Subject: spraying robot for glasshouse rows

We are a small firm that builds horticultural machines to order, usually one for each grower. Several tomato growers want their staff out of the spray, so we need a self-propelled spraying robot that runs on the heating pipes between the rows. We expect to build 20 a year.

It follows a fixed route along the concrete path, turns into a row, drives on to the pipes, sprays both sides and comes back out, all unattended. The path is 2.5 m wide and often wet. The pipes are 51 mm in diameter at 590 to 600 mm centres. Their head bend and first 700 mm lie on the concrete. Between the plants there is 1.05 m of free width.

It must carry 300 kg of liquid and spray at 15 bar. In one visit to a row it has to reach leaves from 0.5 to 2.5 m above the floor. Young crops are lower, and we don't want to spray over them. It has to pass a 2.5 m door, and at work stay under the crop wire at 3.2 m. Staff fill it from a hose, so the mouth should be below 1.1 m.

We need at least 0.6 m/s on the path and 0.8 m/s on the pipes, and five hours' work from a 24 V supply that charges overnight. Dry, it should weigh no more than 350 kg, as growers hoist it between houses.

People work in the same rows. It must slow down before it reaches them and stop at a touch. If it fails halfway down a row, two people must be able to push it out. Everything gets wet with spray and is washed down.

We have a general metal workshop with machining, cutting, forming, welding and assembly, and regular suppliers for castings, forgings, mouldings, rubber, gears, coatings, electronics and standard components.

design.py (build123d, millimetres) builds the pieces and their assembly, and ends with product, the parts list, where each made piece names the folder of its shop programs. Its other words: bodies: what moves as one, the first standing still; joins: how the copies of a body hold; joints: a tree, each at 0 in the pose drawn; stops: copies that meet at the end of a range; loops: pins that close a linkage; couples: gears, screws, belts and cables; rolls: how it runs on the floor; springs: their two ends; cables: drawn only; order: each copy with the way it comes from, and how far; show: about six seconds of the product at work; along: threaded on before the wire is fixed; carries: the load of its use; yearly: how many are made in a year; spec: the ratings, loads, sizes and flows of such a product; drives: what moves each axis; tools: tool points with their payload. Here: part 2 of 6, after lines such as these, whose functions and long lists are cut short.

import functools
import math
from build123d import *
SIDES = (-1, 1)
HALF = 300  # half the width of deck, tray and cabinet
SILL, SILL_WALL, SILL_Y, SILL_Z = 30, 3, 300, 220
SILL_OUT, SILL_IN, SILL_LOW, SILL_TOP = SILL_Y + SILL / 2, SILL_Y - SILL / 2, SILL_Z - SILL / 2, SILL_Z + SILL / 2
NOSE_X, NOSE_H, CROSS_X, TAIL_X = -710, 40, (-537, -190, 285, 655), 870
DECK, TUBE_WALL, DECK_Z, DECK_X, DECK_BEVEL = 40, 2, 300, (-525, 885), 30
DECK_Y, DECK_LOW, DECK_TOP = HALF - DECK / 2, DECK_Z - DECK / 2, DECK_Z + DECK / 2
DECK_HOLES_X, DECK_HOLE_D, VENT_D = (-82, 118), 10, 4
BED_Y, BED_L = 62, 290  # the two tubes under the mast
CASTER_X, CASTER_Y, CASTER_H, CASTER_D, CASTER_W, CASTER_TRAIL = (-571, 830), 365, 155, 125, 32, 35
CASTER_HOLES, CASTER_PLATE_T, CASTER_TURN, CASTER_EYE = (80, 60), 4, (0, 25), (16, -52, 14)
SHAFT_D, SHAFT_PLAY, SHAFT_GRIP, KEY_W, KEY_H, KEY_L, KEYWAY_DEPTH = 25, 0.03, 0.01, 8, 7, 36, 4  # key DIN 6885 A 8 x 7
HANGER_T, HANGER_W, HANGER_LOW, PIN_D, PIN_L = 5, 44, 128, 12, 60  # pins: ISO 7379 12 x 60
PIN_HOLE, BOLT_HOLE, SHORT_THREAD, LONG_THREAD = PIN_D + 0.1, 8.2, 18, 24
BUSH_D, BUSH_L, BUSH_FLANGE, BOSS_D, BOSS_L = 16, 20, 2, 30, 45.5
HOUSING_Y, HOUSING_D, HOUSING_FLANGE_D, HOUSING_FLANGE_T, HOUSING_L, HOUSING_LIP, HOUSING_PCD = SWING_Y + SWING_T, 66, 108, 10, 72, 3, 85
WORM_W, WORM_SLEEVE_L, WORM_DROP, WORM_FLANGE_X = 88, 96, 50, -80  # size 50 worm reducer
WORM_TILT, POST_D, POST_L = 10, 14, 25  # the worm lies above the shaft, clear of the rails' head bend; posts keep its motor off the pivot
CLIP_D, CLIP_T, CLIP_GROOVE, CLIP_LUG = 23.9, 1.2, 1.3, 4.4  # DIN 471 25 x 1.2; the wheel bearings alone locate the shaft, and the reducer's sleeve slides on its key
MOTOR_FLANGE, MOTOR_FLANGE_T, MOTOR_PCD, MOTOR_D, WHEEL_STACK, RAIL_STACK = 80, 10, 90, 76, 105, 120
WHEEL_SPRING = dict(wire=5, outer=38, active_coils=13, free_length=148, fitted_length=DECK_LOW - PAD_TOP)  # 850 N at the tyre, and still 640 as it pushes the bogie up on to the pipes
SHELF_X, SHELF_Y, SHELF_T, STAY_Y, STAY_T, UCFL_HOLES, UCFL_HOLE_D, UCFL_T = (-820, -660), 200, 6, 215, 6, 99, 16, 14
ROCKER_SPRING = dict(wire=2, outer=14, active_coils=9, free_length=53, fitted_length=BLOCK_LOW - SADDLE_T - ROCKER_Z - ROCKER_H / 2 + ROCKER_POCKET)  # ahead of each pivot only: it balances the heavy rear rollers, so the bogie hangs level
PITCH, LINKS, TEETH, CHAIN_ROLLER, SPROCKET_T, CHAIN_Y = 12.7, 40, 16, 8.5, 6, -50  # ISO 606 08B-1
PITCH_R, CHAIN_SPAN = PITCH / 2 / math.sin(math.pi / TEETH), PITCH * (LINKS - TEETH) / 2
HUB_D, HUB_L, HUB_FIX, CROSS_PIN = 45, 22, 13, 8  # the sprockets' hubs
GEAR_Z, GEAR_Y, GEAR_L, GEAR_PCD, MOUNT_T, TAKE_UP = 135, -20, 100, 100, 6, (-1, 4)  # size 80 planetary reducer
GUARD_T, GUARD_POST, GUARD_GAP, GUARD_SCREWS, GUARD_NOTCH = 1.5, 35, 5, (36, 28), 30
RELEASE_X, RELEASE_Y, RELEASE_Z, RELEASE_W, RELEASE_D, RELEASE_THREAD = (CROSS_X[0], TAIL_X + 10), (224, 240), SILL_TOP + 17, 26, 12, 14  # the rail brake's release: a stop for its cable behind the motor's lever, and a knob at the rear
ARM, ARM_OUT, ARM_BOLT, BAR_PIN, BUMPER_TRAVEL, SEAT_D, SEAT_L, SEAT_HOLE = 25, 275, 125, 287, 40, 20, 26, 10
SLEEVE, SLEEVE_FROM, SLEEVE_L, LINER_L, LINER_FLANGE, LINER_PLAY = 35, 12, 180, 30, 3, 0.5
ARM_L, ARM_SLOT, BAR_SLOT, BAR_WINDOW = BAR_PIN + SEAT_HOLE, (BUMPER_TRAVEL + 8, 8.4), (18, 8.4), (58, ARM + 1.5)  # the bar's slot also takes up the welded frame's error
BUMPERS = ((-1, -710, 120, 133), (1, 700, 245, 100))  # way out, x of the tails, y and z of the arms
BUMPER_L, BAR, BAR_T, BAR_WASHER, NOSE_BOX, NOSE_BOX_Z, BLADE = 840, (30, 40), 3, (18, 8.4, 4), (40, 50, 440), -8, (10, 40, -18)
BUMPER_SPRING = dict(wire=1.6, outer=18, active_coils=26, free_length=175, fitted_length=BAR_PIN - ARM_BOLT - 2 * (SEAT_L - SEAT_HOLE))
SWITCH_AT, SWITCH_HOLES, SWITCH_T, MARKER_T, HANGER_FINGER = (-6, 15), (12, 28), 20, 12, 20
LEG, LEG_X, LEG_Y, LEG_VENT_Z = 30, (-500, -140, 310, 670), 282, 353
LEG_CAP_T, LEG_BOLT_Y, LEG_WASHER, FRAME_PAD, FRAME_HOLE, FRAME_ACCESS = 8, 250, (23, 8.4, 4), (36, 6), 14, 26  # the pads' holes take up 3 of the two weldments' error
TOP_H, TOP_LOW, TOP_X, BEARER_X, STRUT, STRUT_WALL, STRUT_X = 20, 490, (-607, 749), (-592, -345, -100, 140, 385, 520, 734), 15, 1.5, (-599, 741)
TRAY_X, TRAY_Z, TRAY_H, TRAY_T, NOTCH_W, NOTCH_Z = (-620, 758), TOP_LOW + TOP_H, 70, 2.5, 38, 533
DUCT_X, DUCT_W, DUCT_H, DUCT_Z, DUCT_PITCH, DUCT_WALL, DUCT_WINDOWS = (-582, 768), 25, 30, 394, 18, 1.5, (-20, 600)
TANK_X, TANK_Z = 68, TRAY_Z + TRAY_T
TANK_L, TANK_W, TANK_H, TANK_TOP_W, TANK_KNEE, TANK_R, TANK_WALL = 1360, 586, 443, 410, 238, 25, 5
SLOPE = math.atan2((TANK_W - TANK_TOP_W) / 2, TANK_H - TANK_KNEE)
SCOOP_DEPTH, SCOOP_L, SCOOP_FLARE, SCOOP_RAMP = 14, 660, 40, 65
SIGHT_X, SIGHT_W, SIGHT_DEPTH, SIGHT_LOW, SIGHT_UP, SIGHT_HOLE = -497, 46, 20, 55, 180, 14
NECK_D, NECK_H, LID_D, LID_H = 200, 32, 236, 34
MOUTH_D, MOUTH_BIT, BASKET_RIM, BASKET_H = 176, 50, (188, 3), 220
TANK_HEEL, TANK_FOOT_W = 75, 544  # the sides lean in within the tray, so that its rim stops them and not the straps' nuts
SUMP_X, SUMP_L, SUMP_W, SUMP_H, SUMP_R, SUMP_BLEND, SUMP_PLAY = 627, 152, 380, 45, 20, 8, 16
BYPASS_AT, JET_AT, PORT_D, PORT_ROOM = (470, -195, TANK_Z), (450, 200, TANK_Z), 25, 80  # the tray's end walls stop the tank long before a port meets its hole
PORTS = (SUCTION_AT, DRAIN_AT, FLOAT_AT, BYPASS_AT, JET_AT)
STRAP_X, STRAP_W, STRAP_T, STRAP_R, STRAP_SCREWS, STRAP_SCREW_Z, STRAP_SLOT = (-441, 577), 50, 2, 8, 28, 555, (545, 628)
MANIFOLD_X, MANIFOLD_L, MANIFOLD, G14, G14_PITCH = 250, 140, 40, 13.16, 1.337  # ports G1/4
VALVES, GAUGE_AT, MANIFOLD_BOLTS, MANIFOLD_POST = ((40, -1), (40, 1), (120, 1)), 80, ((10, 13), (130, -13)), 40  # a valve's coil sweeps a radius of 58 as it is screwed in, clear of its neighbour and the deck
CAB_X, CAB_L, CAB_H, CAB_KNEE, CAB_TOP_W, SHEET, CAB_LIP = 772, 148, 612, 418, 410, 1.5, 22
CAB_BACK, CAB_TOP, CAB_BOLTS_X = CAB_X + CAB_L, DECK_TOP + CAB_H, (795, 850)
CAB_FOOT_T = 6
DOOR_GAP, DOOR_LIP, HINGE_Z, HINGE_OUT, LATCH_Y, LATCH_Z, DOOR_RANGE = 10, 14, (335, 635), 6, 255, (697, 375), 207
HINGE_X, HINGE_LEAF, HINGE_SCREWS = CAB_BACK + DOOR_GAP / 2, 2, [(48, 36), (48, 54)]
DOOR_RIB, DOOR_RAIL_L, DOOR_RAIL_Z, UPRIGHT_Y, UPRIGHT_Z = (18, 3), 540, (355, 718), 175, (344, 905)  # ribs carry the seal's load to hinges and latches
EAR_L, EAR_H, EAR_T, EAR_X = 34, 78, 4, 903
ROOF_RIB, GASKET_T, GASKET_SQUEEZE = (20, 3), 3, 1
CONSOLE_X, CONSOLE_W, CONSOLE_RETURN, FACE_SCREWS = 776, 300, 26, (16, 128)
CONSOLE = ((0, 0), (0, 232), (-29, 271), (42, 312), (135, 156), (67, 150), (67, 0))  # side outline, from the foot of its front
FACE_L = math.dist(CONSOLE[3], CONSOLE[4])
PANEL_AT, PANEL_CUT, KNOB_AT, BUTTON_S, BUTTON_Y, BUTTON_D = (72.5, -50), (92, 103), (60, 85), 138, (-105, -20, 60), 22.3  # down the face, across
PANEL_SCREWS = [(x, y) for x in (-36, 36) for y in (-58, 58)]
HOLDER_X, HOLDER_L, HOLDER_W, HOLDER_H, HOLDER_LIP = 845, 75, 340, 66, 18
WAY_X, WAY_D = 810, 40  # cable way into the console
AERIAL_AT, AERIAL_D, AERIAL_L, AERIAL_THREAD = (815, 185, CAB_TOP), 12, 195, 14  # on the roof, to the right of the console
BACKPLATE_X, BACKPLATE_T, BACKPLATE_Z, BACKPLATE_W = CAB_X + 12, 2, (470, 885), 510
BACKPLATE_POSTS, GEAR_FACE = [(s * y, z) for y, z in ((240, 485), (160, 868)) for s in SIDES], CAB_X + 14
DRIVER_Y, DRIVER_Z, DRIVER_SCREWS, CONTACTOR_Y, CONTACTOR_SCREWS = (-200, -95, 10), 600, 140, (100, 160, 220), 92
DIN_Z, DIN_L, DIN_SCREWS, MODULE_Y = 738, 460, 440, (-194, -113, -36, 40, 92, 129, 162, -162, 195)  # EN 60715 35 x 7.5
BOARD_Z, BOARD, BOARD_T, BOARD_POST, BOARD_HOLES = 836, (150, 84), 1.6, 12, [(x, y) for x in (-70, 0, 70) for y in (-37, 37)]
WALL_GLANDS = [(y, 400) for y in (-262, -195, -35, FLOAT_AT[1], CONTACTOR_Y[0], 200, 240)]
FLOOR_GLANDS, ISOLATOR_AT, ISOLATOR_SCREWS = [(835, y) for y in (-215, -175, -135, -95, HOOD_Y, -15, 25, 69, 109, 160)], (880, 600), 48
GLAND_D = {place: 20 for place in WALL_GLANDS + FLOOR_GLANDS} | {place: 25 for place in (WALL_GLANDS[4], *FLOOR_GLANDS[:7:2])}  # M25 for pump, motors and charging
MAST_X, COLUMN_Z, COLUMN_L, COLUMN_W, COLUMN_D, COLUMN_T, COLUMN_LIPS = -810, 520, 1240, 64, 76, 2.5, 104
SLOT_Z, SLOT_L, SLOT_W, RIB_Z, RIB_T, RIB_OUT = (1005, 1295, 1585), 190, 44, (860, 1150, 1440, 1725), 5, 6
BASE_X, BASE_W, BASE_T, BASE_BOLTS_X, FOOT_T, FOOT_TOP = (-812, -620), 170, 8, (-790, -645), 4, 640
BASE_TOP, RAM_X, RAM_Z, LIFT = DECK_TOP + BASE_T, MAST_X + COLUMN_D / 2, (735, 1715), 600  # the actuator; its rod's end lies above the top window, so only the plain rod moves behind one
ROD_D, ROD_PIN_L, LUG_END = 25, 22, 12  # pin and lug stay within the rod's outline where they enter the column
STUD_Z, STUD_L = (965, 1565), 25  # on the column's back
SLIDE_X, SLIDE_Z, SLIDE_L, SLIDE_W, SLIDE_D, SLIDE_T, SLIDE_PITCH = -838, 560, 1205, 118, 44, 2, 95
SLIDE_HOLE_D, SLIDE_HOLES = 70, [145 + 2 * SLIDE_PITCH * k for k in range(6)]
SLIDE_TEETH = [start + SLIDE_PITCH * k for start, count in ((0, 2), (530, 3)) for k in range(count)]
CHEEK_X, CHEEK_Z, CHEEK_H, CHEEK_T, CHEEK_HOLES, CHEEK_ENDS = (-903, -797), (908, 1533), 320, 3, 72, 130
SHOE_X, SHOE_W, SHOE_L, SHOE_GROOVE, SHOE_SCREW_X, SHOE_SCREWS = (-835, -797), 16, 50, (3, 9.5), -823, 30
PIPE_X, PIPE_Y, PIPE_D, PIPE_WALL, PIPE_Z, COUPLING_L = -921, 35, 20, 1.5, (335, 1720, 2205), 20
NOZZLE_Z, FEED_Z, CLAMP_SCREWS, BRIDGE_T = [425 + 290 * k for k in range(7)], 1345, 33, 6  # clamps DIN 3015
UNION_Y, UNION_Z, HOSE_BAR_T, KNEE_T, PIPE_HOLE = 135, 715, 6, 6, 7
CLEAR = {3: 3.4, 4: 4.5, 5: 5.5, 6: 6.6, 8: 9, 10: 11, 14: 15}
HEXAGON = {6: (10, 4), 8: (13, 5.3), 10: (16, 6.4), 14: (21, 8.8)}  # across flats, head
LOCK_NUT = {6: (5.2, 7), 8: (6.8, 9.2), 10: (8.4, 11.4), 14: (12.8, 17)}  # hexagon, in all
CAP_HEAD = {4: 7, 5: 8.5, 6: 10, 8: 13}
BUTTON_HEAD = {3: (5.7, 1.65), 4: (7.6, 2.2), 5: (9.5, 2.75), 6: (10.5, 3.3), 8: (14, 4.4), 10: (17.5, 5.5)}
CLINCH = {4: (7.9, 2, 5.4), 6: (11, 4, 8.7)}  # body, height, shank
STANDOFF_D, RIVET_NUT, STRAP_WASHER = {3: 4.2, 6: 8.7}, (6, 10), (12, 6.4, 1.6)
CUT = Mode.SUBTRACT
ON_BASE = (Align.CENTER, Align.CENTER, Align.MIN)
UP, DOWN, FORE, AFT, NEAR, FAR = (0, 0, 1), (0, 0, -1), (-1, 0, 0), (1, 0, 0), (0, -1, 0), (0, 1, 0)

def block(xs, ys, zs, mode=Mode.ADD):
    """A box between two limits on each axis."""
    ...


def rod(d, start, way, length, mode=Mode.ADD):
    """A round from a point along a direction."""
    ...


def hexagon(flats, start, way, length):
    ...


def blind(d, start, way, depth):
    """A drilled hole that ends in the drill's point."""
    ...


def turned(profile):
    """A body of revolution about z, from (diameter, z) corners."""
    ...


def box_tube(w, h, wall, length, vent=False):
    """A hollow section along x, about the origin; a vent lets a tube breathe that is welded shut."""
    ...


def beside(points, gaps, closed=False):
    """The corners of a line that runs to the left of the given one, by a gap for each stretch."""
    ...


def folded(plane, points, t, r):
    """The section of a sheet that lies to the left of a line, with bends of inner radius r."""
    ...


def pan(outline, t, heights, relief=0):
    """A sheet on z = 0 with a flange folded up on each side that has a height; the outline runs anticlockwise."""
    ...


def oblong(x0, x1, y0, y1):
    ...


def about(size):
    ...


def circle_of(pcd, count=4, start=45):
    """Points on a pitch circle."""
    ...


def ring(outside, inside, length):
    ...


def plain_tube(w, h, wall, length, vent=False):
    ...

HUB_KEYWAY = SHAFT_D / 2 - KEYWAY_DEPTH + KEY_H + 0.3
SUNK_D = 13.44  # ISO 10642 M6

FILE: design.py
# ---------------------------------------------------------------- bumpers


def make_bumper_arm():
    with BuildPart() as arm:
        box_tube(ARM, ARM, TUBE_WALL, ARM_L)
        with BuildSketch(Plane.XZ):
            with Locations((ARM_BOLT + BUMPER_TRAVEL / 2 - ARM_L / 2, 0)):
                SlotOverall(*ARM_SLOT)
        extrude(amount=ARM, both=True, mode=CUT)
        rod(CROSS_PIN, (BAR_PIN - ARM_L / 2, 0, -ARM), UP, 2 * ARM, CUT)
    return arm.part


def make_bumper_sleeve():
    with BuildPart() as sleeve:
        box_tube(SLEEVE, SLEEVE, TUBE_WALL, SLEEVE_L)
        rod(BOLT_HOLE, (ARM_BOLT - SLEEVE_FROM - SLEEVE_L / 2, -SLEEVE, 0), FAR, 2 * SLEEVE, CUT)
    return sleeve.part


def make_spring_seat():
    with BuildPart() as plug:
        turned([(0, 0), (SEAT_D - 2, 0), (SEAT_D, 1), (SEAT_D, SEAT_L - 0.5), (SEAT_D - 1, SEAT_L), (0, SEAT_L)])
        rod(BOLT_HOLE, (0, -SEAT_D, SEAT_HOLE), FAR, 2 * SEAT_D, CUT)
    return plug.part


def bumper_hanger(tube, low, high, fingers):
    """Grips an end tube on three sides, with a finger outside it and one inside. Its origin is level with the arm's axis, at the arm's tail."""
    front, end, top, half = SLEEVE_FROM + 4, SLEEVE_FROM + SLEEVE_L - 4, low + high - 4, SILL / 2 + 0.2
    switch = [(SWITCH_AT[0] - 15, SWITCH_AT[1] + z) for z in (sum(SWITCH_HOLES), 0)]
    with BuildPart() as plate:
        with BuildSketch(Plane.XZ):
            Polygon((front, -11), (end, -11), (end, 14), (tube + half + fingers[0], low), (tube + half + fingers[0], top), (tube + half, top), (tube + half, low),
                    (tube - half, low), (tube - half, top), (tube - half - fingers[1], top), (tube - half - fingers[1], low - 12), *switch, align=None)
            with Locations((ARM_BOLT, 0)):
                Circle(BOLT_HOLE / 2, mode=CUT)
            with Locations(*[(SWITCH_AT[0], SWITCH_AT[1] + z) for z in SWITCH_HOLES]):
                Circle(2, mode=CUT)  # M4
        extrude(amount=HANGER_T / 2, both=True)
    return plate.part


def make_front_hanger():
    return bumper_hanger(BUMPERS[0][1] - NOSE_X, SILL_LOW - BUMPERS[0][3], NOSE_H, (HANGER_FINGER, HANGER_FINGER))


def make_rear_hanger():
    return bumper_hanger(TAIL_X - BUMPERS[1][1], SILL_LOW - BUMPERS[1][3], SILL, (HANGER_FINGER - 5, HANGER_FINGER + 5))


def pin_holes(reach, y):
    """Through a bar that lies along x: a hole for the left arm's pin, and a slot for the right one's."""
    with BuildSketch() as holes:
        with Locations((-reach, y)):
            Circle(BAR_SLOT[1] / 2)
        with Locations((reach, y)):
            SlotOverall(*BAR_SLOT)
    extrude(holes.sketch, NOSE_BOX[1], both=True, mode=CUT)


FRONT_PIN_Y = BAR_PIN - ARM_OUT - NOSE_BOX[0] / 2


def make_front_bar():
    """The arms enter through windows in its -y wall."""
    with BuildPart() as bar:
        box_tube(*NOSE_BOX[:2], TUBE_WALL, NOSE_BOX[2])
        pin_holes(BUMPERS[0][2], FRONT_PIN_Y)
        with BuildSketch(Plane.XZ), Locations((0, -NOSE_BOX_Z)), GridLocations(2 * BUMPERS[0][2], 0, 2, 1):
            SlotOverall(*BAR_WINDOW)
        extrude(amount=NOSE_BOX[0], dir=NEAR, mode=CUT)
    return bar.part


def make_front_blade():
    with BuildPart() as blade:
        Box(BUMPER_L, *BLADE[:2])
    return blade.part


def make_rear_bar():
    """A channel; the arms enter its open side, which is on y = 0"""
    low, top = about(BAR[1])
    with BuildPart() as bar:
        extrude(folded(Plane.YZ, [(0, top), (-BAR[0], top), (-BAR[0], low), (0, low)], BAR_T, BAR_T), BUMPER_L / 2 - TUBE_WALL, both=True)
        pin_holes(BUMPERS[1][2], ARM_OUT - BAR_PIN)
    return bar.part


def make_bar_cap():
    with BuildPart() as cap:
        with BuildSketch(Plane.XZ) as outline:
            Rectangle(*BAR)
            fillet(outline.vertices().group_by(Axis.X)[-1], 2 * BAR_T)
        extrude(amount=TUBE_WALL / 2, both=True)
    return cap.part


# ---------------------------------------------------------------- upper frame, tray and tank


LEG_TOP = TOP_LOW - LEG_CAP_T


def make_leg():
    """Stands with x upward and +y outward."""
    middle = (DECK_TOP + LEG_TOP) / 2
    with BuildPart() as tube:
        box_tube(LEG, LEG, TUBE_WALL, LEG_TOP - DECK_TOP)
        rod(VENT_D, (LEG_VENT_Z - middle, 0, 0), FAR, LEG, CUT)
        rod(RIVET_NUT[0], (DUCT_Z - middle, 0, 0), FAR, LEG, CUT)  # for the duct
    return tube.part


def make_leg_cap():
    """Shuts a leg and carries the top rail; its origin is the screw, and +y points outward."""
    with BuildPart() as cap:
        with BuildSketch() as outline:
            Polygon(*oblong(*about(LEG), -LEG / 2, LEG_Y + LEG / 2 - LEG_BOLT_Y), align=None)
            fillet(outline.vertices(), TUBE_WALL + 1)
            Circle(4, mode=CUT)  # M8
        extrude(amount=LEG_CAP_T)
    return cap.part


def make_frame_pad():
    """Stands out from the top rail over a leg's cap."""
    with BuildPart() as pad:
        with BuildSketch():
            Rectangle(FRAME_PAD[0], 2 * (LEG_Y - LEG / 2 - LEG_BOLT_Y))
            Circle(FRAME_HOLE / 2, mode=CUT)
        extrude(amount=FRAME_PAD[1])
    return pad.part


def make_top_rail():
    return plain_tube(LEG, TOP_H, TUBE_WALL, TOP_X[1] - TOP_X[0])


def make_bearer():
    return plain_tube(LEG, TOP_H, TUBE_WALL, 2 * LEG_Y - LEG, vent=True)


def make_duct_strut():
    return plain_tube(STRUT, STRUT, STRUT_WALL, TOP_LOW - DUCT_Z + DUCT_H / 2)


def tray(span, ends, screws_x):
    """One length of the tank's tray, from the seam at x = 0. The seam lies under the rear strap"""
    with BuildPart() as part:
        pan(oblong(*span, -HALF, HALF), TRAY_T, (TRAY_H, ends[1] * TRAY_H, TRAY_H, ends[0] * TRAY_H))
        with BuildSketch(), Locations((-STRAP_X[1], 0)):
            with Locations((SUMP_X, 0)):
                RectangleRounded(SUMP_L + 2 * SUMP_PLAY, SUMP_W + 2 * SUMP_PLAY, SUMP_R)
            with Locations(BYPASS_AT[:2], JET_AT[:2]):
                Circle(PORT_ROOM / 2)
            with Locations(*[(x, s * LEG_BOLT_Y) for x in LEG_X for s in SIDES]):
                Circle(FRAME_ACCESS / 2)
        extrude(amount=TRAY_T, mode=CUT)
        with Locations((-STRAP_X[1], 0)):
            for x in screws_x:
                rod(CLINCH[6][2], (x, -HALF, STRAP_SCREW_Z - TRAY_Z), FAR, 2 * HALF, CUT)
            if ends[0]:
                block((SIGHT_X - NOTCH_W / 2, SIGHT_X + NOTCH_W / 2), (-HALF, TRAY_T - HALF), (NOTCH_Z - TRAY_Z, TRAY_H), CUT)
    return part.part


STRAP_SCREWS_X = [x + dx for x in STRAP_X for dx in about(STRAP_SCREWS)]


def make_front_tray():
    return tray((TRAY_X[0] - STRAP_X[1], 0), (1, 0), STRAP_SCREWS_X[:3])


def make_rear_tray():
    return tray((0, TRAY_X[1] - STRAP_X[1]), (0, 1), STRAP_SCREWS_X[3:])


def gable(half, knee, top_half, high):
    """An outline with sloping shoulders, anticlockwise from its lower right corner."""
    side = [(half, 0), (half, knee), (top_half, high)]
    return side + [(-y, z) for y, z in reversed(side)]


TANK_SIDE = [(TANK_FOOT_W / 2, 0), (TANK_W / 2, TANK_HEEL), (TANK_W / 2, TANK_KNEE), (TANK_TOP_W / 2, TANK_H)]
HEEL_UP = Vector(0, (TANK_FOOT_W - TANK_W) / 2, TANK_HEEL).normalized()
HEEL_OUT = Vector(0, -HEEL_UP.Z, HEEL_UP.Y)


@functools.cache
def tank_body(inset):
    """The tank's outside, or with its wall as inset the room within."""
    half, sight = TANK_W / 2, SIGHT_X - TANK_X
    with BuildPart() as body:
        with BuildSketch(Plane.YZ):
            Polygon(*beside(TANK_SIDE + [(-y, z) for y, z in reversed(TANK_SIDE)], [inset] * 8, closed=True), align=None)
        extrude(amount=TANK_L / 2 - inset, both=True)
        fillet(body.edges(), TANK_R - inset)
        with BuildSketch(Plane.XY.offset(inset)), Locations((SUMP_X - TANK_X, 0)):
            RectangleRounded(SUMP_L - 2 * inset, SUMP_W - 2 * inset, SUMP_R + 10 - inset)
        extrude(amount=-SUMP_H)
        fillet(body.faces().sort_by(Axis.Z)[0].edges(), SUMP_R - inset)
        fillet(body.faces().filter_by(Plane.XY).sort_by(Axis.Z)[1].inner_wires()[0].edges(), SUMP_BLEND + inset)
        for s in SIDES:  # a scoop in each shoulder, flaring upward
            up = Vector(0, -s * math.sin(SLOPE), math.cos(SLOPE))
            for along, length in ((-70, SCOOP_L - SCOOP_FLARE / 2), (250, SCOOP_L + 2 * SCOOP_FLARE)):
                with BuildSketch(Plane(Vector(0, s * half, TANK_KNEE) + up * along, x_dir=(s, 0, 0), z_dir=up)) as scoop:
                    floor, out = -SCOOP_DEPTH - inset, length / 2 + 2 * SCOOP_RAMP
                    Polygon((-length / 2, floor), (length / 2, floor), (out, floor + 2 * SCOOP_DEPTH), (-out, floor + 2 * SCOOP_DEPTH), align=None)
                    fillet(scoop.vertices().group_by(Axis.Y)[0], 150 + inset)
            loft(ruled=True, mode=CUT)
            fillet(body.edges(Select.NEW), 20 - inset)
        with BuildLine(Plane.YZ.offset(sight)):  # the sight tube's groove
            foot = Vector(sight, -half, TANK_HEEL) - HEEL_UP * (TANK_HEEL + 20)
            FilletPolyline((foot.Y, foot.Z), (-half, TANK_HEEL), (-half, TANK_KNEE), (-half + (TANK_H + 30 - TANK_KNEE) * math.tan(SLOPE), TANK_H + 30), radius=60)
        with BuildSketch(Plane(foot, x_dir=AFT, z_dir=HEEL_UP)):
            RectangleRounded(SIGHT_W + 2 * inset, 2 * (SIGHT_DEPTH + inset), 10 + inset)
        sweep(mode=CUT)
        fillet([e for e in body.edges(Select.NEW) if abs(e.center().X - sight) < SIGHT_W], 9.8 - inset)
    return body.part


SHOULDER_OUT, SHOULDER_UP = Vector(0, -math.cos(SLOPE), math.sin(SLOPE)), Vector(0, math.sin(SLOPE), math.cos(SLOPE))
SIGHT_PORTS = [  # on the groove's floor, in the tank's coordinates: place, way out, way of the tube
    (Vector(SIGHT_X - TANK_X, -TANK_W / 2, TANK_HEEL) - HEEL_UP * (TANK_HEEL - SIGHT_LOW) - HEEL_OUT * SIGHT_DEPTH, HEEL_OUT, HEEL_UP),
    (Vector(SIGHT_X - TANK_X, -TANK_W / 2, TANK_KNEE) + SHOULDER_UP * SIGHT_UP - SHOULDER_OUT * SIGHT_DEPTH, SHOULDER_OUT, -SHOULDER_UP)]


MOUTH_HOLES = circle_of(MOUTH_BIT - 4, 6) + circle_of(MOUTH_D + 4 - MOUTH_BIT, 24)  # the mouth is drilled out; its scalloped edge lies outside the neck's bore


def make_tank():
    with BuildPart() as tank:
        add(tank_body(0))
        add(tank_body(TANK_WALL), mode=CUT)
        with BuildSketch(Plane.XY.offset(TANK_H)), Locations(*MOUTH_HOLES):
            Circle(MOUTH_BIT / 2)
        extrude(amount=-2 * TANK_WALL, mode=CUT)
        for x, y, z in PORTS:
            rod(PORT_D, (x - TANK_X, y, z - TANK_Z), UP, 2 * TANK_WALL, CUT)
        for place, out, _ in SIGHT_PORTS:
            rod(SIGHT_HOLE, place + out, -out, 2 * TANK_WALL, CUT)
    return tank.part


def make_strap():
    """Its origin is level with the tank's bottom; the slots let it be drawn down."""
    knee = TANK_KNEE - (HALF - TANK_W / 2) / math.tan(SLOPE)
    with BuildPart() as strap:
        line = [(y, z or 2) for y, z in gable(HALF, knee, TANK_TOP_W / 2, TANK_H)]
        extrude(folded(Plane.YZ, line[::-1], STRAP_T, STRAP_R), STRAP_W / 2, both=True)
        with BuildSketch(Plane.XZ):
            with Locations(*[(x, sum(STRAP_SLOT) / 2 - TANK_Z) for x in about(STRAP_SCREWS)]):
                SlotOverall(STRAP_SLOT[1] - STRAP_SLOT[0], CLEAR[6], rotation=90)
        extrude(amount=2 * HALF, both=True, mode=CUT)
    return strap.part


G14_CORE, PORT_THREAD = 11.8, 11
MANIFOLD_PORTS = [((0, 0, 0), AFT, VALVES[2][0] + 5), *[((x, s * MANIFOLD / 2, 0), (0, -s, 0), MANIFOLD / 2 - 2) for x, s in VALVES], ((GAUGE_AT, 0, MANIFOLD / 2), DOWN, MANIFOLD / 2 - 2)]


def make_manifold():
    """A gallery from the inlet at x = 0, with ports for three valves and the gauge."""
    with BuildPart() as manifold:
        block((0, MANIFOLD_L), about(MANIFOLD), about(MANIFOLD))
        for start, way, depth in MANIFOLD_PORTS:
            blind(G14_CORE, start, way, depth)
            rod(G14, start, way, PORT_THREAD, CUT)
        with Locations(*MANIFOLD_BOLTS):
            Hole(CLEAR[6] / 2)
    return manifold.part


def make_manifold_post():
    return ring(POST_D, CLEAR[6], MANIFOLD_POST)


# ---------------------------------------------------------------- cabinet and console; the origin is the middle of the floor's front edge

CAB_OUTLINE = gable(HALF, CAB_KNEE, CAB_TOP_W / 2, CAB_H)


def cabinet_face(inset, floor, radius):
    """The cabinet's outline in the y-z plane, drawn in from its outside."""
    with BuildSketch(Plane.YZ) as face:
        Polygon(*beside(CAB_OUTLINE, [inset] * 5 + [floor], closed=True), align=None)
        fillet(face.vertices().filter_by(lambda v: floor or v.Y > 1), radius)
    return face.sketch


HINGE_HOLES = [(y - HALF - HINGE_OUT, hinge + z) for hinge in HINGE_Z for y, z in HINGE_SCREWS]


def make_cabinet_shell():
    with BuildPart() as shell:
        extrude(folded(Plane.YZ, CAB_OUTLINE, SHEET, SHEET), CAB_L, dir=AFT)
        rod(WAY_D, (WAY_X - CAB_X, 0, CAB_H), DOWN, SHEET, CUT)
        rod(AERIAL_D + 0.3, (AERIAL_AT[0] - CAB_X, AERIAL_AT[1], CAB_H), DOWN, SHEET, CUT)
        isolator = Vector(ISOLATOR_AT[0] - CAB_X, HALF, ISOLATOR_AT[1] - DECK_TOP)
        rod(32, isolator, NEAR, SHEET, CUT)
        for z in about(ISOLATOR_SCREWS):
            rod(CLEAR[4], isolator + (0, 0, z), NEAR, SHEET, CUT)
    return shell.part


def make_cabinet_front():
    with BuildPart() as wall:
        extrude(cabinet_face(SHEET, 0, SHEET), SHEET, dir=AFT)
        for y, z in WALL_GLANDS:
            rod(GLAND_D[y, z] + 0.3, (0, y, z - DECK_TOP), AFT, SHEET, CUT)
        for y, z in BACKPLATE_POSTS:
            rod(STANDOFF_D[6], (0, y, z - DECK_TOP), AFT, SHEET, CUT)
    return wall.part


def make_cabinet_floor():
    with BuildPart() as floor:
        with BuildSketch():
            Polygon(*oblong(SHEET, CAB_L - SHEET, SHEET - HALF, HALF - SHEET), align=None)
            with Locations(*[(x - CAB_X, s * DECK_Y) for x in CAB_BOLTS_X for s in SIDES]):
                Circle(CLEAR[8] / 2, mode=CUT)
            for x, y in FLOOR_GLANDS:
                with Locations((x - CAB_X, y)):
                    Circle(GLAND_D[x, y] / 2 + 0.15, mode=CUT)
        extrude(amount=SHEET)
    return floor.part


def make_cabinet_foot():
    """Lies on the floor over a deck rail, and leads the bolts' pull into the walls; y = 0 is the line of the bolts."""
    wall = HALF - SHEET - DECK_Y
    with BuildPart() as foot:
        with BuildSketch():
            Polygon(*oblong(SHEET, CAB_L - SHEET, -wall, wall), align=None)
            with Locations(*[(x - CAB_X, 0) for x in CAB_BOLTS_X]):
                Circle(CLEAR[8] / 2, mode=CUT)
        extrude(amount=CAB_FOOT_T)
    return foot.part


def make_door_frame():
    with BuildPart() as frame:
        extrude(cabinet_face(SHEET, 0, SHEET), SHEET, dir=AFT)
        extrude(cabinet_face(CAB_LIP, CAB_LIP, 8), SHEET, dir=AFT, mode=CUT)
    return frame.part


def make_roof_rib():
    """Stands under a side of the console, from the front wall to the door frame."""
    with BuildPart() as rib:
        block((SHEET, CAB_L - SHEET), about(ROOF_RIB[1]), (-ROOF_RIB[0], 0))
    return rib.part


def make_door():
    """Made lying on its outer face, with y up the door."""
    with BuildPart() as door:
        pan(CAB_OUTLINE, SHEET, [DOOR_LIP] * 6, relief=1)
        with Locations(*[(-LATCH_Y, z - DECK_TOP) for z in LATCH_Z]):
            Hole(9.6)
        with Locations(*[(-y, z - DECK_TOP) for y, z in HINGE_HOLES]):
            Hole(CLINCH[4][2] / 2)
    return door.part


def door_rib(span, crossings, edge):
    """Lies flat, with the door on y = 0; it is notched from one edge to half its depth where the others cross."""
    depth, t = DOOR_RIB
    with BuildPart() as rib:
        with BuildSketch():
            Polygon(*oblong(*span, 0, depth), align=None)
            with Locations(*[(x, edge) for x in crossings]):
                Rectangle(t + 0.3, depth + 0.3, mode=CUT)
        extrude(amount=t / 2, both=True)
    return rib.part


def make_door_rail():
    return door_rib(about(DOOR_RAIL_L), about(2 * UPRIGHT_Y), DOOR_RIB[0])


def make_door_upright():
    return door_rib(UPRIGHT_Z, DOOR_RAIL_Z, 0)


def make_sensor_ear():
    with BuildPart() as ear:
        with BuildSketch(Plane.XZ):
            Rectangle(EAR_L, EAR_H, align=(Align.CENTER, Align.MAX))
            with Locations(*[(0, z - EAR_H) for z in SWITCH_HOLES]):
                Circle(2, mode=CUT)  # M4
        extrude(amount=EAR_T / 2, both=True)
    return ear.part


def make_console_side():
    with BuildPart() as side:
        with BuildSketch(Plane.XZ):
            Polygon(*CONSOLE, align=None)
        extrude(amount=SHEET / 2, both=True)
    return side.part


FACE_DOWN = (Vector(CONSOLE[4]) - Vector(CONSOLE[3])) / FACE_L
FACE = Plane((CONSOLE[3][0], 0, CONSOLE[3][1]), x_dir=(FACE_DOWN.X, 0, FACE_DOWN.Y), z_dir=(-FACE_DOWN.Y, 0, FACE_DOWN.X))  # x down the console's face, z out of it
FACE_SCREWS_AT = [(s, y) for s in (FACE_SCREWS[0], FACE_L - FACE_SCREWS[0]) for y in about(2 * FACE_SCREWS[1])]


def console_skin(line, screws):
    with BuildPart() as skin:
        extrude(folded(Plane.XZ, line, SHEET, SHEET), CONSOLE_W / 2 - SHEET, both=True)
        for s, y in screws:
            rod(CLINCH[4][2], FACE.from_local_coords((s, y, 0)), -FACE.z_dir, SHEET, CUT)
    return skin.part


def make_console_back():
    return console_skin([tuple(Vector(CONSOLE[3]) + FACE_DOWN * CONSOLE_RETURN)[:2], *CONSOLE[3::-1]], FACE_SCREWS_AT[:2])


def make_console_throat():
    return console_skin([*CONSOLE[:3:-1], tuple(Vector(CONSOLE[4]) - FACE_DOWN * CONSOLE_RETURN)[:2]], FACE_SCREWS_AT[2:])


def make_console_face():
    with BuildPart() as face:
        with BuildSketch():
            RectangleRounded(FACE_L, CONSOLE_W, 3, align=(Align.MIN, Align.CENTER))
            with Locations(PANEL_AT):
                RectangleRounded(*PANEL_CUT, 1, mode=CUT)
                with Locations(*PANEL_SCREWS):
                    Circle(CLEAR[4] / 2, mode=CUT)
            with Locations(KNOB_AT, *[(BUTTON_S, y) for y in BUTTON_Y]):
                Circle(BUTTON_D / 2, mode=CUT)  # IEC 60947-5-1, 22 mm
            with Locations(*FACE_SCREWS_AT):
                Circle(CLEAR[4] / 2, mode=CUT)
        extrude(amount=SHEET)
    return face.part


def make_console_gasket():
    """At its free thickness; the face squeezes it by a third."""
    with BuildPart() as gasket:
        with BuildSketch(), Locations((FACE_L / 2, 0)):
            RectangleRounded(FACE_L - 0.6, CONSOLE_W - 0.6, 3)
            RectangleRounded(FACE_L - 2 * CONSOLE_RETURN + 4, CONSOLE_W - 16, 3, mode=CUT)
        extrude(amount=GASKET_T)
        with Locations(*FACE_SCREWS_AT):
            Hole(3)
    return gasket.part


def make_remote_holder():
    with BuildPart() as holder:
        pan(oblong(0, HOLDER_L, *about(HOLDER_W)), SHEET, (HOLDER_H, HOLDER_LIP, HOLDER_H, 0))
    return holder.part


GEAR_SCREWS = [(y, DRIVER_Z + z) for ys, span in ((DRIVER_Y, DRIVER_SCREWS), (CONTACTOR_Y, CONTACTOR_SCREWS)) for y in ys for z in about(span)] + [(y, DIN_Z) for y in about(DIN_SCREWS)]
BOARD_POSTS = [(y, BOARD_Z + z) for y, z in BOARD_HOLES]


def make_backplate():
    low, top = BACKPLATE_Z
    with BuildPart() as plate:
        with BuildSketch(Plane.YZ):
            Polygon(*gable(BACKPLATE_W / 2, DIN_Z - low, 175, top - low), align=None)
            for d, places in ((CLEAR[6], BACKPLATE_POSTS), (CLINCH[4][2], GEAR_SCREWS), (STANDOFF_D[3], BOARD_POSTS)):
                with Locations(*[(y, z - low) for y, z in places]):
                    Circle(d / 2, mode=CUT)
        extrude(amount=BACKPLATE_T)
    return plate.part


def make_controller_board():
    with BuildPart() as board:
        with BuildSketch():
            Rectangle(*BOARD)
            with Locations(*BOARD_HOLES):
                Circle(1.6, mode=CUT)
        extrude(amount=BOARD_T)
    return board.part


# ---------------------------------------------------------------- mast and boom; x = 0 is the front of the column's lips


def make_column():
    half, lip = COLUMN_W / 2, COLUMN_LIPS / 2
    with BuildPart() as column:
        line = [(COLUMN_T, -lip), (COLUMN_T, -half), (COLUMN_D, -half), (COLUMN_D, half), (COLUMN_T, half), (COLUMN_T, lip)]
        extrude(folded(Plane.XY, line, COLUMN_T, COLUMN_T), COLUMN_L, dir=UP)
        with BuildSketch(Plane.XZ):
            with Locations(*[(COLUMN_D / 2, z - COLUMN_Z) for z in SLOT_Z]):
                SlotOverall(SLOT_L, SLOT_W, rotation=90)
            with Locations((COLUMN_D / 2, RAM_Z[0] - COLUMN_Z)):
                Circle(CLEAR[10] / 2)
        extrude(amount=COLUMN_W, both=True, mode=CUT)
        for z in STUD_Z:
            rod(CLEAR[8], (COLUMN_D, 0, z - COLUMN_Z), FORE, COLUMN_T, CUT)
    return column.part


def make_column_rib():
    with BuildPart() as rib:
        with BuildSketch() as outline:
            Polygon(*oblong(16, COLUMN_D + RIB_OUT, *about(COLUMN_W + 2 * RIB_OUT)), align=None)
            fillet(outline.vertices().group_by(Axis.X)[-1], 8)
            RectangleRounded(2 * COLUMN_D, COLUMN_W, COLUMN_T, mode=CUT)
        extrude(amount=RIB_T)
    return rib.part


def make_mast_foot():
    half, back = COLUMN_W / 2, COLUMN_D
    with BuildPart() as foot:
        extrude(folded(Plane.XY, [(12, half), (back, half), (back, -half), (12, -half)], FOOT_T, FOOT_T), FOOT_TOP - BASE_TOP, dir=UP)
    return foot.part


def make_mast_base():
    with BuildPart() as base:
        with BuildSketch():
            RectangleRounded(BASE_X[1] - BASE_X[0], BASE_W, 8)
            with Locations(*[(x - sum(BASE_X) / 2, s * BED_Y) for x in BASE_BOLTS_X for s in SIDES]):
                Circle(CLEAR[10] / 2, mode=CUT)
        extrude(amount=BASE_T)
    return base.part


def make_mast_knee():
    with BuildPart() as knee:
        with BuildSketch(Plane.XZ):
            Polygon((0, 0), (100, 0), (100, 15), (15, 180), (0, 180), align=None)
        extrude(amount=KNEE_T / 2, both=True)
    return knee.part


def make_hose_bar():
    with BuildPart() as bar:
        with BuildSketch(Plane.YZ):
            SlotCenterToCenter(2 * UNION_Y, 34)
            with GridLocations(2 * UNION_Y, 0, 2, 1):
                Circle(G14 / 2, mode=CUT)  # G1/4
        extrude(amount=HOSE_BAR_T)
    return bar.part

def make_slide():
    """A channel with toothed flanges; x = 0 is the back of its web."""
    half = SLIDE_W / 2
    with BuildPart() as slide:
        extrude(folded(Plane.XY, [(-SLIDE_D, -half), (0, -half), (0, half), (-SLIDE_D, half)], SLIDE_T, SLIDE_T), SLIDE_L, dir=UP)
        with BuildSketch(Plane.XZ):
            with Locations(*[(-SLIDE_D, z) for z in SLIDE_TEETH]):
                Polygon((0, 0), (24, 0), (24, 15), (0, 70), align=None)
        extrude(amount=SLIDE_W, both=True, mode=CUT)
        for z in SLIDE_HOLES:
            rod(SLIDE_HOLE_D, (0, 0, z), FORE, SLIDE_T, CUT)
    return slide.part


def make_slide_cheek():
    with BuildPart() as cheek:
        with BuildSketch(Plane.XZ):
            RectangleRounded(CHEEK_X[1] - CHEEK_X[0], CHEEK_H, 3)
            with GridLocations(0, CHEEK_HOLES, 1, 3):
                Circle(25, mode=CUT)
            with GridLocations(0, 2 * CHEEK_ENDS, 1, 2):
                Circle(9, mode=CUT)
                with Locations(*[(SHOE_SCREW_X - sum(CHEEK_X) / 2, z) for z in about(SHOE_SCREWS)]):
                    Circle(CLEAR[5] / 2, mode=CUT)
        extrude(amount=CHEEK_T / 2, both=True)
    return cheek.part


def make_clamp_bridge():
    with BuildPart() as bridge:
        with BuildSketch(Plane.YZ):
            Rectangle(SLIDE_W, 30)
            with Locations(*[(s * PIPE_Y + y, 0) for s in SIDES for y in about(CLAMP_SCREWS)]):
                Circle(3, mode=CUT)  # M6
        extrude(amount=BRIDGE_T)
    return bridge.part


def make_ram_lug():
    """Its origin is the actuator's upper pin."""
    with BuildPart() as lug:
        with BuildSketch(Plane.XZ):
            Polygon((SLIDE_X - RAM_X, -15), (LUG_END, -15), (LUG_END, 15), (SLIDE_X - RAM_X, 45), align=None)
            Circle(CROSS_PIN / 2, mode=CUT)
        extrude(amount=KNEE_T / 2, both=True)
    return lug.part


SHOE_GROOVE_X, SHOE_HOLE_X = MAST_X + COLUMN_T / 2 - sum(SHOE_X) / 2, SHOE_SCREW_X - sum(SHOE_X) / 2


def make_guide_shoe():
    """Lies with z = 0 on the cheek and y along the mast; the column's lip runs in its groove."""
    with BuildPart() as shoe:
        Box(SHOE_X[1] - SHOE_X[0], SHOE_L, SHOE_W, align=ON_BASE)
        with Locations((SHOE_GROOVE_X, 0, SHOE_W - SHOE_GROOVE[1])):
            Box(SHOE_GROOVE[0], SHOE_L, SHOE_GROOVE[1], align=ON_BASE, mode=CUT)
        with Locations(*[(SHOE_HOLE_X, y) for y in about(SHOE_SCREWS)]):
            Hole(2.5)  # M5
    return shoe.part


def spray_pipe(low, top):
    """With a hole toward -y under each nozzle and under the hand valve."""
    with BuildPart() as pipe:
        add(ring(PIPE_D, PIPE_D - 2 * PIPE_WALL, top - low))
        for z in (*NOZZLE_Z, FEED_Z):
            if low < z < top:
                rod(PIPE_HOLE, (0, 0, z - low), NEAR, PIPE_D, CUT)
    return pipe.part


def make_lower_pipe():
    return spray_pipe(*PIPE_Z[:2])


def make_upper_pipe():
    return spray_pipe(PIPE_Z[1] + COUPLING_L, PIPE_Z[2])


SPIGOT_D, SPIGOT_L = PIPE_D - 2 * PIPE_WALL - 0.4, 15
COUPLING = [(SPIGOT_D - 2, -SPIGOT_L), (SPIGOT_D, 1 - SPIGOT_L), (SPIGOT_D, 0), (PIPE_D, 0), (PIPE_D, COUPLING_L), (SPIGOT_D, COUPLING_L), (SPIGOT_D, COUPLING_L + SPIGOT_L - 1), (SPIGOT_D - 2, COUPLING_L + SPIGOT_L)]


def make_pipe_plug():
    """Joins a lower pipe to its upper pipe and shuts the one from the other."""
    with BuildPart() as plug:
        turned([(0, COUPLING[0][1]), *COUPLING, (0, COUPLING[-1][1])])
    return plug.part


def coil(spring):
    return ring(spring["outer"], spring["outer"] - 2 * spring["wire"], spring["fitted_length"])


def make_wheel_spring():
    return coil(WHEEL_SPRING)


def make_rocker_spring():
    return coil(ROCKER_SPRING)


def make_bumper_spring():
    return coil(BUMPER_SPRING)


# ---------------------------------------------------------------- bought: fasteners, bearings, casters


def key_socket(flats, top, depth):
    with BuildSketch(Plane.XY.offset(top)) as socket:
        RegularPolygon(flats / 2, 6, major_radius=False)
    extrude(socket.sketch, -depth, mode=CUT)


@functools.cache
def make_hex_bolt(d, length):
    with BuildPart() as bolt:
        hexagon(HEXAGON[d][0], (0, 0, 0), UP, HEXAGON[d][1])
        rod(d, (0, 0, 0), DOWN, length)
    return bolt.part


@functools.cache
def make_cap_screw(d, length):
    with BuildPart() as screw:
        turned([(0, -length), (d, -length), (d, 0), (CAP_HEAD[d], 0), (CAP_HEAD[d], 0.9 * d), (CAP_HEAD[d] - 0.2 * d, d), (0, d)])
        key_socket(d - 1 - (d > 6), d, 0.55 * d)
    return screw.part


@functools.cache
def make_button_screw(d, length):
    across, high = BUTTON_HEAD[d]
    with BuildPart() as screw:
        turned([(0, -length), (d, -length), (d, 0), (across, 0), (across, 0.2 * high), (0.8 * across, 0.65 * high), (0.8 * d, high), (0, high)])
        key_socket(0.6 * d, high, 0.55 * high)
    return screw.part


def make_flange_screw():
    with BuildPart() as screw:
        turned([(0, -20), (6, -20), (6, 3 - SUNK_D / 2), (SUNK_D, 0), (0, 0)])
        key_socket(4, 0, 2.2)
    return screw.part


def make_set_screw(length):
    with BuildPart() as screw:
        rod(6, (0, 0, 0), DOWN, length)
        key_socket(3, 0, 3)
    return screw.part


@functools.cache
def make_lock_nut(d):
    with BuildPart() as nut:
        hexagon(HEXAGON[d][0], (0, 0, 0), UP, LOCK_NUT[d][0])
        rod(0.9 * HEXAGON[d][0], (0, 0, 0), UP, LOCK_NUT[d][1])
        Hole(d / 2)
    return nut.part


def make_thin_nut(d, flats, high):
    with BuildPart() as nut:
        hexagon(flats, (0, 0, 0), UP, high)
        Hole(d / 2)
    return nut.part


def make_clinch_nut(d):
    body, high, shank = CLINCH[d]
    with BuildPart() as nut:
        turned([(d, -0.9), (shank, -0.9), (shank, 0), (body, 0), (body, high), (d, high)])
    return nut.part


def make_rivet_nut():
    """With a flush head at z = 0; drawn without the bulge that it gets behind the wall"""
    with BuildPart() as nut:
        turned([(4, 0), (RIVET_NUT[0], 0), (RIVET_NUT[0], -RIVET_NUT[1]), (4, -RIVET_NUT[1])])
    return nut.part


def make_tube_plug(w, h, wall):
    """Its head lies on the tube's end at z = 0; drawn with its ribs pressed flat"""
    with BuildPart() as cap:
        for inset, length in ((0, 3), (wall, -12)):
            with BuildSketch():
                RectangleRounded(w - 2 * inset, h - 2 * inset, wall + 1 - inset)
            extrude(amount=length)
        block(about(w - 2 * wall - 4), about(h - 2 * wall - 4), (0, -12), CUT)
    return cap.part


def make_sleeve_liner():
    """Its flange lies on the sleeve's end at z = 0; drawn with its ribs pressed flat"""
    with BuildPart() as liner:
        for inset, length in ((0, LINER_FLANGE), (TUBE_WALL, -LINER_L)):
            with BuildSketch():
                RectangleRounded(SLEEVE - 2 * inset, SLEEVE - 2 * inset, TUBE_WALL + 1 - inset)
                RectangleRounded(ARM + LINER_PLAY, ARM + LINER_PLAY, 2, mode=CUT)
            extrude(amount=length)
    return liner.part


def make_guard_post():
    with BuildPart() as post:
        hexagon(8, (0, 0, 0), UP, GUARD_POST)
        rod(5, (0, 0, 0), DOWN, MOUNT_T)
        rod(5, (0, 0, GUARD_POST), DOWN, 12, CUT)
    return post.part


SHOULDER = {8: (6, 11, 13, 5.5, 4), 12: (10, 16, 18, 9, 6)}  # ISO 7379: thread and its length, head across and high, key


def make_shoulder_screw(d, length):
    thread, tip, head, high, key = SHOULDER[d]
    with BuildPart() as pin:
        turned([(0, -length - tip), (thread, -length - tip), (thread, -length), (d - 0.04, -length), (d - 0.04, 0), (head, 0), (head, high - 1), (head - 2, high), (0, high)])
        key_socket(key, high, 0.55 * high)
    return pin.part


def make_pivot_bush():
    with BuildPart() as bush:
        turned([(PIN_D, -BUSH_L), (BUSH_D + 0.04, -BUSH_L), (BUSH_D + 0.04, 0), (22, 0), (22, BUSH_FLANGE), (PIN_D, BUSH_FLANGE)])
    return bush.part


def make_key():
    with BuildPart() as key:
        with BuildSketch(Plane.YZ):
            SlotOverall(KEY_L, KEY_W, rotation=90)
        extrude(amount=KEY_H)
    return key.part


def make_circlip():
    """As it sits in its groove."""
    lugs = circle_of(CLIP_D + CLIP_LUG, 1, 13) + circle_of(CLIP_D + CLIP_LUG, 1, -13)
    with BuildPart() as clip:
        with BuildSketch():
            with Locations((-0.6, 0)):
                Circle(CLIP_D / 2 + 2.4)
            with Locations(*lugs):
                Circle(CLIP_LUG / 2 - 0.1)
                Circle(1, mode=CUT)
            Circle(CLIP_D / 2, mode=CUT)
            Rectangle(CLIP_D, 2.6, align=(Align.MIN, Align.CENTER), mode=CUT)
        extrude(amount=CLIP_T)
    return clip.part


def bearing(size):
    """Its inner ring, and its outer ring with balls and seals."""
    return ring(size[1], size[0], size[3]), ring(size[2], size[1] + 0.2, size[3])


def make_eye_bolt():
    with BuildPart() as eye:
        turned([(0, -30), (20, -30), (20, 0), (40, 0), (40, 8), (30, 16), (0, 16)])
        with Locations(Plane((0, 0, 42), z_dir=FAR)):
            Torus(28, 8)
    return eye.part


CASTER_HUB = Vector(CASTER_TRAIL, 0, CASTER_D / 2 - CASTER_H)


def make_caster_plate():
    with BuildPart() as plate:
        with BuildSketch():
            RectangleRounded(CASTER_HOLES[0] + 20, CASTER_HOLES[1] + 20, 8)
            with GridLocations(*CASTER_HOLES, 2, 2):
                Circle(CLEAR[8] / 2, mode=CUT)
        extrude(amount=-CASTER_PLATE_T)
        turned([(0, -1), (64, -1), (64, -14), (16, -14), (16, -24), (26, -24), (26, -27), (0, -27)])  # race and king pin
    return plate.part


def make_caster_fork():
    x, _, z = CASTER_HUB
    with BuildPart() as fork:
        with BuildSketch(Plane.XZ) as leg:
            Polygon((-28, -16), (x - 16, z - 14), (x + 20, z - 14), (28, -16), align=None)
            fillet(leg.vertices().group_by(Axis.Y)[0], 12)
            with Locations(CASTER_EYE[:2]):
                Circle(CASTER_EYE[2] / 2, mode=CUT)
        extrude(amount=CASTER_W / 2 + 5, both=True)
        block(about(200), about(CASTER_W + 4), (-15, -CASTER_H), CUT)
        turned([(16.2, -14), (66, -14), (72, -18), (72, -23.9), (16.2, -23.9)])
        rod(12, CASTER_HUB - (0, CASTER_W / 2 + 3, 0), FAR, CASTER_W + 6)
        for s in SIDES:
            hexagon(17, CASTER_HUB + (0, s * (CASTER_W / 2 + 5), 0), (0, s, 0), 6)
    return fork.part


def make_caster_wheel():
    half = CASTER_W / 2
    with BuildPart() as wheel:
        side = [(12.1, half + 1.9), (30, half + 1.9), (36, half - 5), (84, half - 5), (90, half), (98, half), (98, 8), (92, 8)]
        turned(side + [(d, -z) for d, z in side[::-1]])
    return wheel.part


def make_caster_tyre():
    with BuildPart() as tyre:
        Cylinder(CASTER_D / 2, CASTER_W)
        fillet(tyre.edges().filter_by(GeomType.CIRCLE), 8)
        Hole(49)
        turned([(92, -8), (99, -8), (99, 8), (92, 8)])  # keyed into the rim
    return tyre.part


def make_flange_bearing():
    with BuildPart() as housing:
        with BuildSketch() as flange:
            Polygon((-78, 0), (0, -37), (78, 0), (0, 37), align=None)
            fillet(flange.vertices().filter_by(lambda v: v.X), 11)
            with GridLocations(UCFL_HOLES, 0, 2, 1):
                Circle(UCFL_HOLE_D / 2, mode=CUT)
        extrude(amount=UCFL_T)
        rod(68, (0, 0, 0), UP, 27)
        Hole(17)
        rod(40.2, (0, 0, 8), UP, 15, CUT)
    return housing.part


INSERT_SCREW_Z = 31


def make_bearing_insert():
    with BuildPart() as insert:
        turned([(SHAFT_D, 1.5), (33.8, 1.5), (33.8, 8.05), (40, 8.05), (40, 22.95), (33.8, 22.95), (33.8, 35.7), (SHAFT_D, 35.7)])
        rod(6, (0, 0, INSERT_SCREW_Z), AFT, 20, CUT)
    return insert.part


# ---------------------------------------------------------------- bought: drives. Motors have their face at z = 0 and their plugs on +x

PLUGS_Z, PLUG_OUT = (-45, -85), 62


def motor_rotor_profile(stack, gap):
    """Shaft, magnets, brake disc and encoder disc; with a gap, the room that they turn in."""
    steps = [(14, -18), (44, 8 - stack), (14, -stack - 22), (56, -stack - 27), (14, -stack - 56), (36, -stack - 58)]
    profile, top = [], 0
    for (d, low), (after, _) in zip(steps, [*steps[1:], (0, 0)]):
        low += gap * (1 if after > d else -1)
        profile += [(d + 2 * gap, top), (d + 2 * gap, low)]
        top = low
    return [(0, 0), *profile, (0, top)]


def make_motor(stack):
    with BuildPart() as motor:
        with BuildSketch():
            RectangleRounded(MOTOR_FLANGE, MOTOR_FLANGE, 6)
            with Locations(*circle_of(MOTOR_PCD)):
                Circle(CLEAR[6] / 2, mode=CUT)
        extrude(amount=-MOTOR_FLANGE_T)
        turned([(0, -1), (MOTOR_D, -1), (MOTOR_D, -stack), (70, -stack), (70, -stack - 3), (74, -stack - 3), (74, -stack - 45), (60, -stack - 45), (60, -stack - 70), (54, -stack - 73), (0, -stack - 73)])
        for z, d in zip(PLUGS_Z, (24, 16)):
            rod(d, (30, 0, z), AFT, PLUG_OUT - 30)
        with BuildSketch(Plane.XZ):
            Polygon(*[(d / 2, z) for d, z in motor_rotor_profile(stack, 0.1)], align=None)
        revolve(axis=Axis.Z, mode=CUT)
    return motor.part


def make_rail_motor():
    brake = -RAIL_STACK - 24
    with BuildPart() as motor:
        with Locations((0, 0, brake - 6)):
            Cylinder(41, 12, 180, align=(Align.CENTER, Align.MIN, Align.MIN))
            Cylinder(36, 12, align=ON_BASE, mode=CUT)
        add(make_motor(RAIL_STACK))
        rod(8, (0, 38, brake), FAR, 75)
        with Locations((0, 120, brake)):
            Sphere(11)
    return motor.part


def make_release_knob():
    """z = 0 is the back of its flange; it is pulled out and locks with a quarter turn."""
    with BuildPart() as knob:
        rod(RELEASE_D, (0, 0, 0), DOWN, RELEASE_THREAD)
        turned([(0, 0), (20, 0), (20, 6), (12, 6), (12, 26), (26, 26), (26, 44), (0, 44)])
    return knob.part


def make_rotor(stack):
    with BuildPart() as rotor:
        turned(motor_rotor_profile(stack, 0))
        rod(14, (0, 0, 0), UP, 30)
        block((0, 9), about(5), (6, 28))  # key 5 x 5
    return rotor.part


def input_hub():
    rod(14, (0, 0, 0), UP, 32, CUT)
    block((0, 9.3), about(5), (0, 32), CUT)


def make_worm_case():
    with BuildPart() as case:
        with BuildSketch(Plane.XZ):
            with Locations((0, 2)):
                RectangleRounded(120, 116, 22)
        extrude(amount=WORM_W / 2, both=True)
        block((WORM_FLANGE_X, 60), about(56), (-84, -22))
        block((WORM_FLANGE_X, WORM_FLANGE_X + 10), about(MOTOR_FLANGE), (-WORM_DROP - MOTOR_FLANGE / 2, MOTOR_FLANGE / 2 - WORM_DROP))
        rod(40.2, (0, -WORM_W / 2, 0), FAR, WORM_W, CUT)
        rod(78.4, (0, -12.1, 0), FAR, 24.2, CUT)
        rod(22.2, (WORM_FLANGE_X, 0, -WORM_DROP), AFT, 126.1, CUT)
        for x, z in circle_of(HOUSING_PCD):
            for s in SIDES:
                rod(8, (x, s * WORM_W / 2, z), (0, -s, 0), 14, CUT)
        for y, z in circle_of(MOTOR_PCD):
            rod(6, (WORM_FLANGE_X, y, z - WORM_DROP), AFT, 12, CUT)
    return case.part


def make_worm_wheel():
    with BuildPart() as wheel:
        Cylinder(20, WORM_SLEEVE_L)
        Cylinder(WORM_DROP - 11.1, 24)
        Hole(SHAFT_D / 2)
        block((0, HUB_KEYWAY), about(KEY_W), about(WORM_SLEEVE_L), CUT)
    return wheel.part


def make_worm():
    with BuildPart() as worm:
        rod(22, (0, 0, 0.1), UP, 125.9)
        input_hub()
    return worm.part


def make_planet_case():
    with BuildPart() as case:
        for size, pcd, z in ((MOTOR_FLANGE, MOTOR_PCD, 0), (90, GEAR_PCD, GEAR_L - 12)):
            with BuildSketch(Plane.XY.offset(z)):
                RectangleRounded(size, size, 6)
                with Locations(*circle_of(pcd)):
                    Circle(3, mode=CUT)
            extrude(amount=12)
        rod(80, (0, 0, 0), UP, GEAR_L)
        rod(60, (0, 0, GEAR_L), UP, 3)
        Hole(10.1)
        rod(24.2, (0, 0, 0), UP, 56, CUT)
        rod(60.2, (0, 0, 55.9), UP, 26.2, CUT)
    return case.part


def make_sun_shaft():
    with BuildPart() as sun:
        rod(24, (0, 0, 0.1), UP, 55.4)
        input_hub()
    return sun.part


def make_planet_carrier():
    with BuildPart() as carrier:
        rod(60, (0, 0, 56), UP, 26)
        rod(20, (0, 0, 82), UP, GEAR_L - 37)
        block((0, 12.5), about(6), (GEAR_L + 12, GEAR_L + 42))  # key 6 x 6
    return carrier.part


def sprocket(bore):
    """With a gap between two teeth on +x, and the hub toward +z."""
    gap = CHAIN_ROLLER / 2 + 0.2
    with BuildSketch() as plate:
        Circle(PITCH_R + 3.5)
        with PolarLocations(PITCH_R, TEETH):
            Circle(gap, mode=CUT)
            Polygon((-gap / 2, gap * 0.86), (-gap / 2, -gap * 0.86), (5, -7.4), (5, 7.4), align=None, mode=CUT)
    extrude(plate.sketch, SPROCKET_T / 2, both=True)
    rod(HUB_D, (0, 0, 0), UP, HUB_L)
    Hole(bore / 2)


def make_gear_sprocket():
    with BuildPart() as wheel:
        sprocket(20)
        block((0, 12.8), about(6), about(2 * HUB_L), CUT)
        rod(6, (0, 0, HUB_FIX), AFT, HUB_D, CUT)
    return wheel.part


def make_axle_sprocket():
    with BuildPart() as wheel:
        sprocket(SHAFT_D + SHAFT_PLAY)
        rod(CROSS_PIN, (-HUB_D, 0, HUB_FIX), AFT, 2 * HUB_D, CUT)
    return wheel.part


def make_chain():
    """The reducer is at the origin and the axle on +x; each sprocket has a roller on +y."""
    wrap = [Vector(0, -PITCH_R).rotate(Axis.Z, 360 * k / TEETH) for k in range(TEETH // 2)]
    links = (LINKS - TEETH) // 2
    half = [pin + (CHAIN_SPAN / 2, 0) for pin in wrap] + [Vector(CHAIN_SPAN / 2 - PITCH * k, PITCH_R) for k in range(links)]
    pins = [(CHAIN_SPAN / 2 + s * pin.X, s * pin.Y) for s in (1, -1) for pin in half]
    with BuildPart() as chain:
        for z in (3.9, -5.4):
            with BuildSketch(Plane.XY.offset(z)):
                Polygon(*beside(pins, [-5.5] * LINKS, closed=True), align=None)
                Polygon(*beside(pins, [5.5] * LINKS, closed=True), align=None, mode=CUT)
            extrude(amount=1.5)
        with Locations(*pins):
            Cylinder(CHAIN_ROLLER / 2, 9)
    return chain.part


def make_spring_pin(length):
    """ISO 8752, as it sits in its hole."""
    return ring(CROSS_PIN + 0.04, CROSS_PIN - 3, length)


RAM_L, RAM_TAIL = RAM_Z[1] - RAM_Z[0], 18


def make_lift_actuator():
    with BuildPart() as ram:
        turned([(0, -RAM_TAIL), (48, -RAM_TAIL), (48, 210), (40, 220), (40, RAM_L - 62), (44, RAM_L - 62), (44, RAM_L - 45), (25.2, RAM_L - 45), (25.2, 240), (0, 240)])
        rod(22, (0, 0.2 + COLUMN_T - COLUMN_W / 2, 0), FAR, COLUMN_W - 2 * COLUMN_T - 0.4)
        rod(10.2, (0, -COLUMN_W, 0), FAR, 2 * COLUMN_W, CUT)
    return ram.part


def make_lift_rod():
    with BuildPart() as ram:
        turned([(0, 240), (ROD_D, 240), (ROD_D, RAM_L + 13), (ROD_D - 2, RAM_L + 14), (0, RAM_L + 14)])
        block(about(ROD_D), about(KNEE_T + 0.4), (RAM_L - 17, RAM_L + 14), CUT)
        rod(CROSS_PIN, (0, -ROD_D, RAM_L), FAR, 2 * ROD_D, CUT)
    return ram.part


# ---------------------------------------------------------------- bought: the liquid's way. Fittings screw in toward -z


def barb(d, start, way, length):
    """A hose tail with two ribs."""
    rod(d, start, way, length)
    with Locations(*[Plane(Vector(start) + Vector(way) * (length - k), z_dir=way) for k in (7, 14)]):
        Cone(d / 2 + 0.8, d / 2 - 0.2, 6, align=ON_BASE)


def make_filler_neck():
    with BuildPart() as neck:
        turned([(MOUTH_D, 0), (NECK_D + 20, 0), (NECK_D + 20, 3), (NECK_D, 3), (NECK_D, NECK_H), (MOUTH_D, NECK_H)])
        rod(BASKET_RIM[0], (0, 0, NECK_H), DOWN, BASKET_RIM[1] + 0.5, CUT)
    return neck.part


def make_filler_basket():
    """Hangs by its rim in the neck's rebate; its mesh is drawn as slots"""
    (rim, high), top, low = BASKET_RIM, MOUTH_D - 4, MOUTH_D - 16
    with BuildPart() as basket:
        turned([(0, -BASKET_H), (low, -BASKET_H), (top, 0), (rim - 2, 0), (rim - 2, high), (top - 4, high), (low - 4, 2 - BASKET_H), (0, 2 - BASKET_H)])
        with Locations((0, 0, 2 - BASKET_H)), PolarLocations(low / 2, 36):
            Box(20, 2, BASKET_H - 50, align=ON_BASE, mode=CUT)
    return basket.part


def make_lid():
    with BuildPart() as lid:
        turned([(NECK_D, 0), (LID_D - 4, 0), (LID_D, 3), (LID_D, LID_H - 6), (LID_D - 6, LID_H), (LID_D - 36, LID_H), (LID_D - 44, LID_H - 3), (0, LID_H - 3), (0, NECK_H - 4), (NECK_D, NECK_H - 4)])
        with Locations((0, 0, 6)), PolarLocations(LID_D / 2, 36):  # grip flutes
            Box(4, 7, LID_H - 14, align=ON_BASE, mode=CUT)
        rod(30, (0, 0, LID_H - 3), UP, 5)  # breather
    return lid.part


PORT_L, FLOAT_OUT, COCK_THREAD, COCK_BORE = 50, 24, 12, 15
JET_D, TIP_D = 1.2, 0.6  # at 15 bar the stirring jet takes 2.4 L/min and the 14 tips 8.5, of the pump's 12
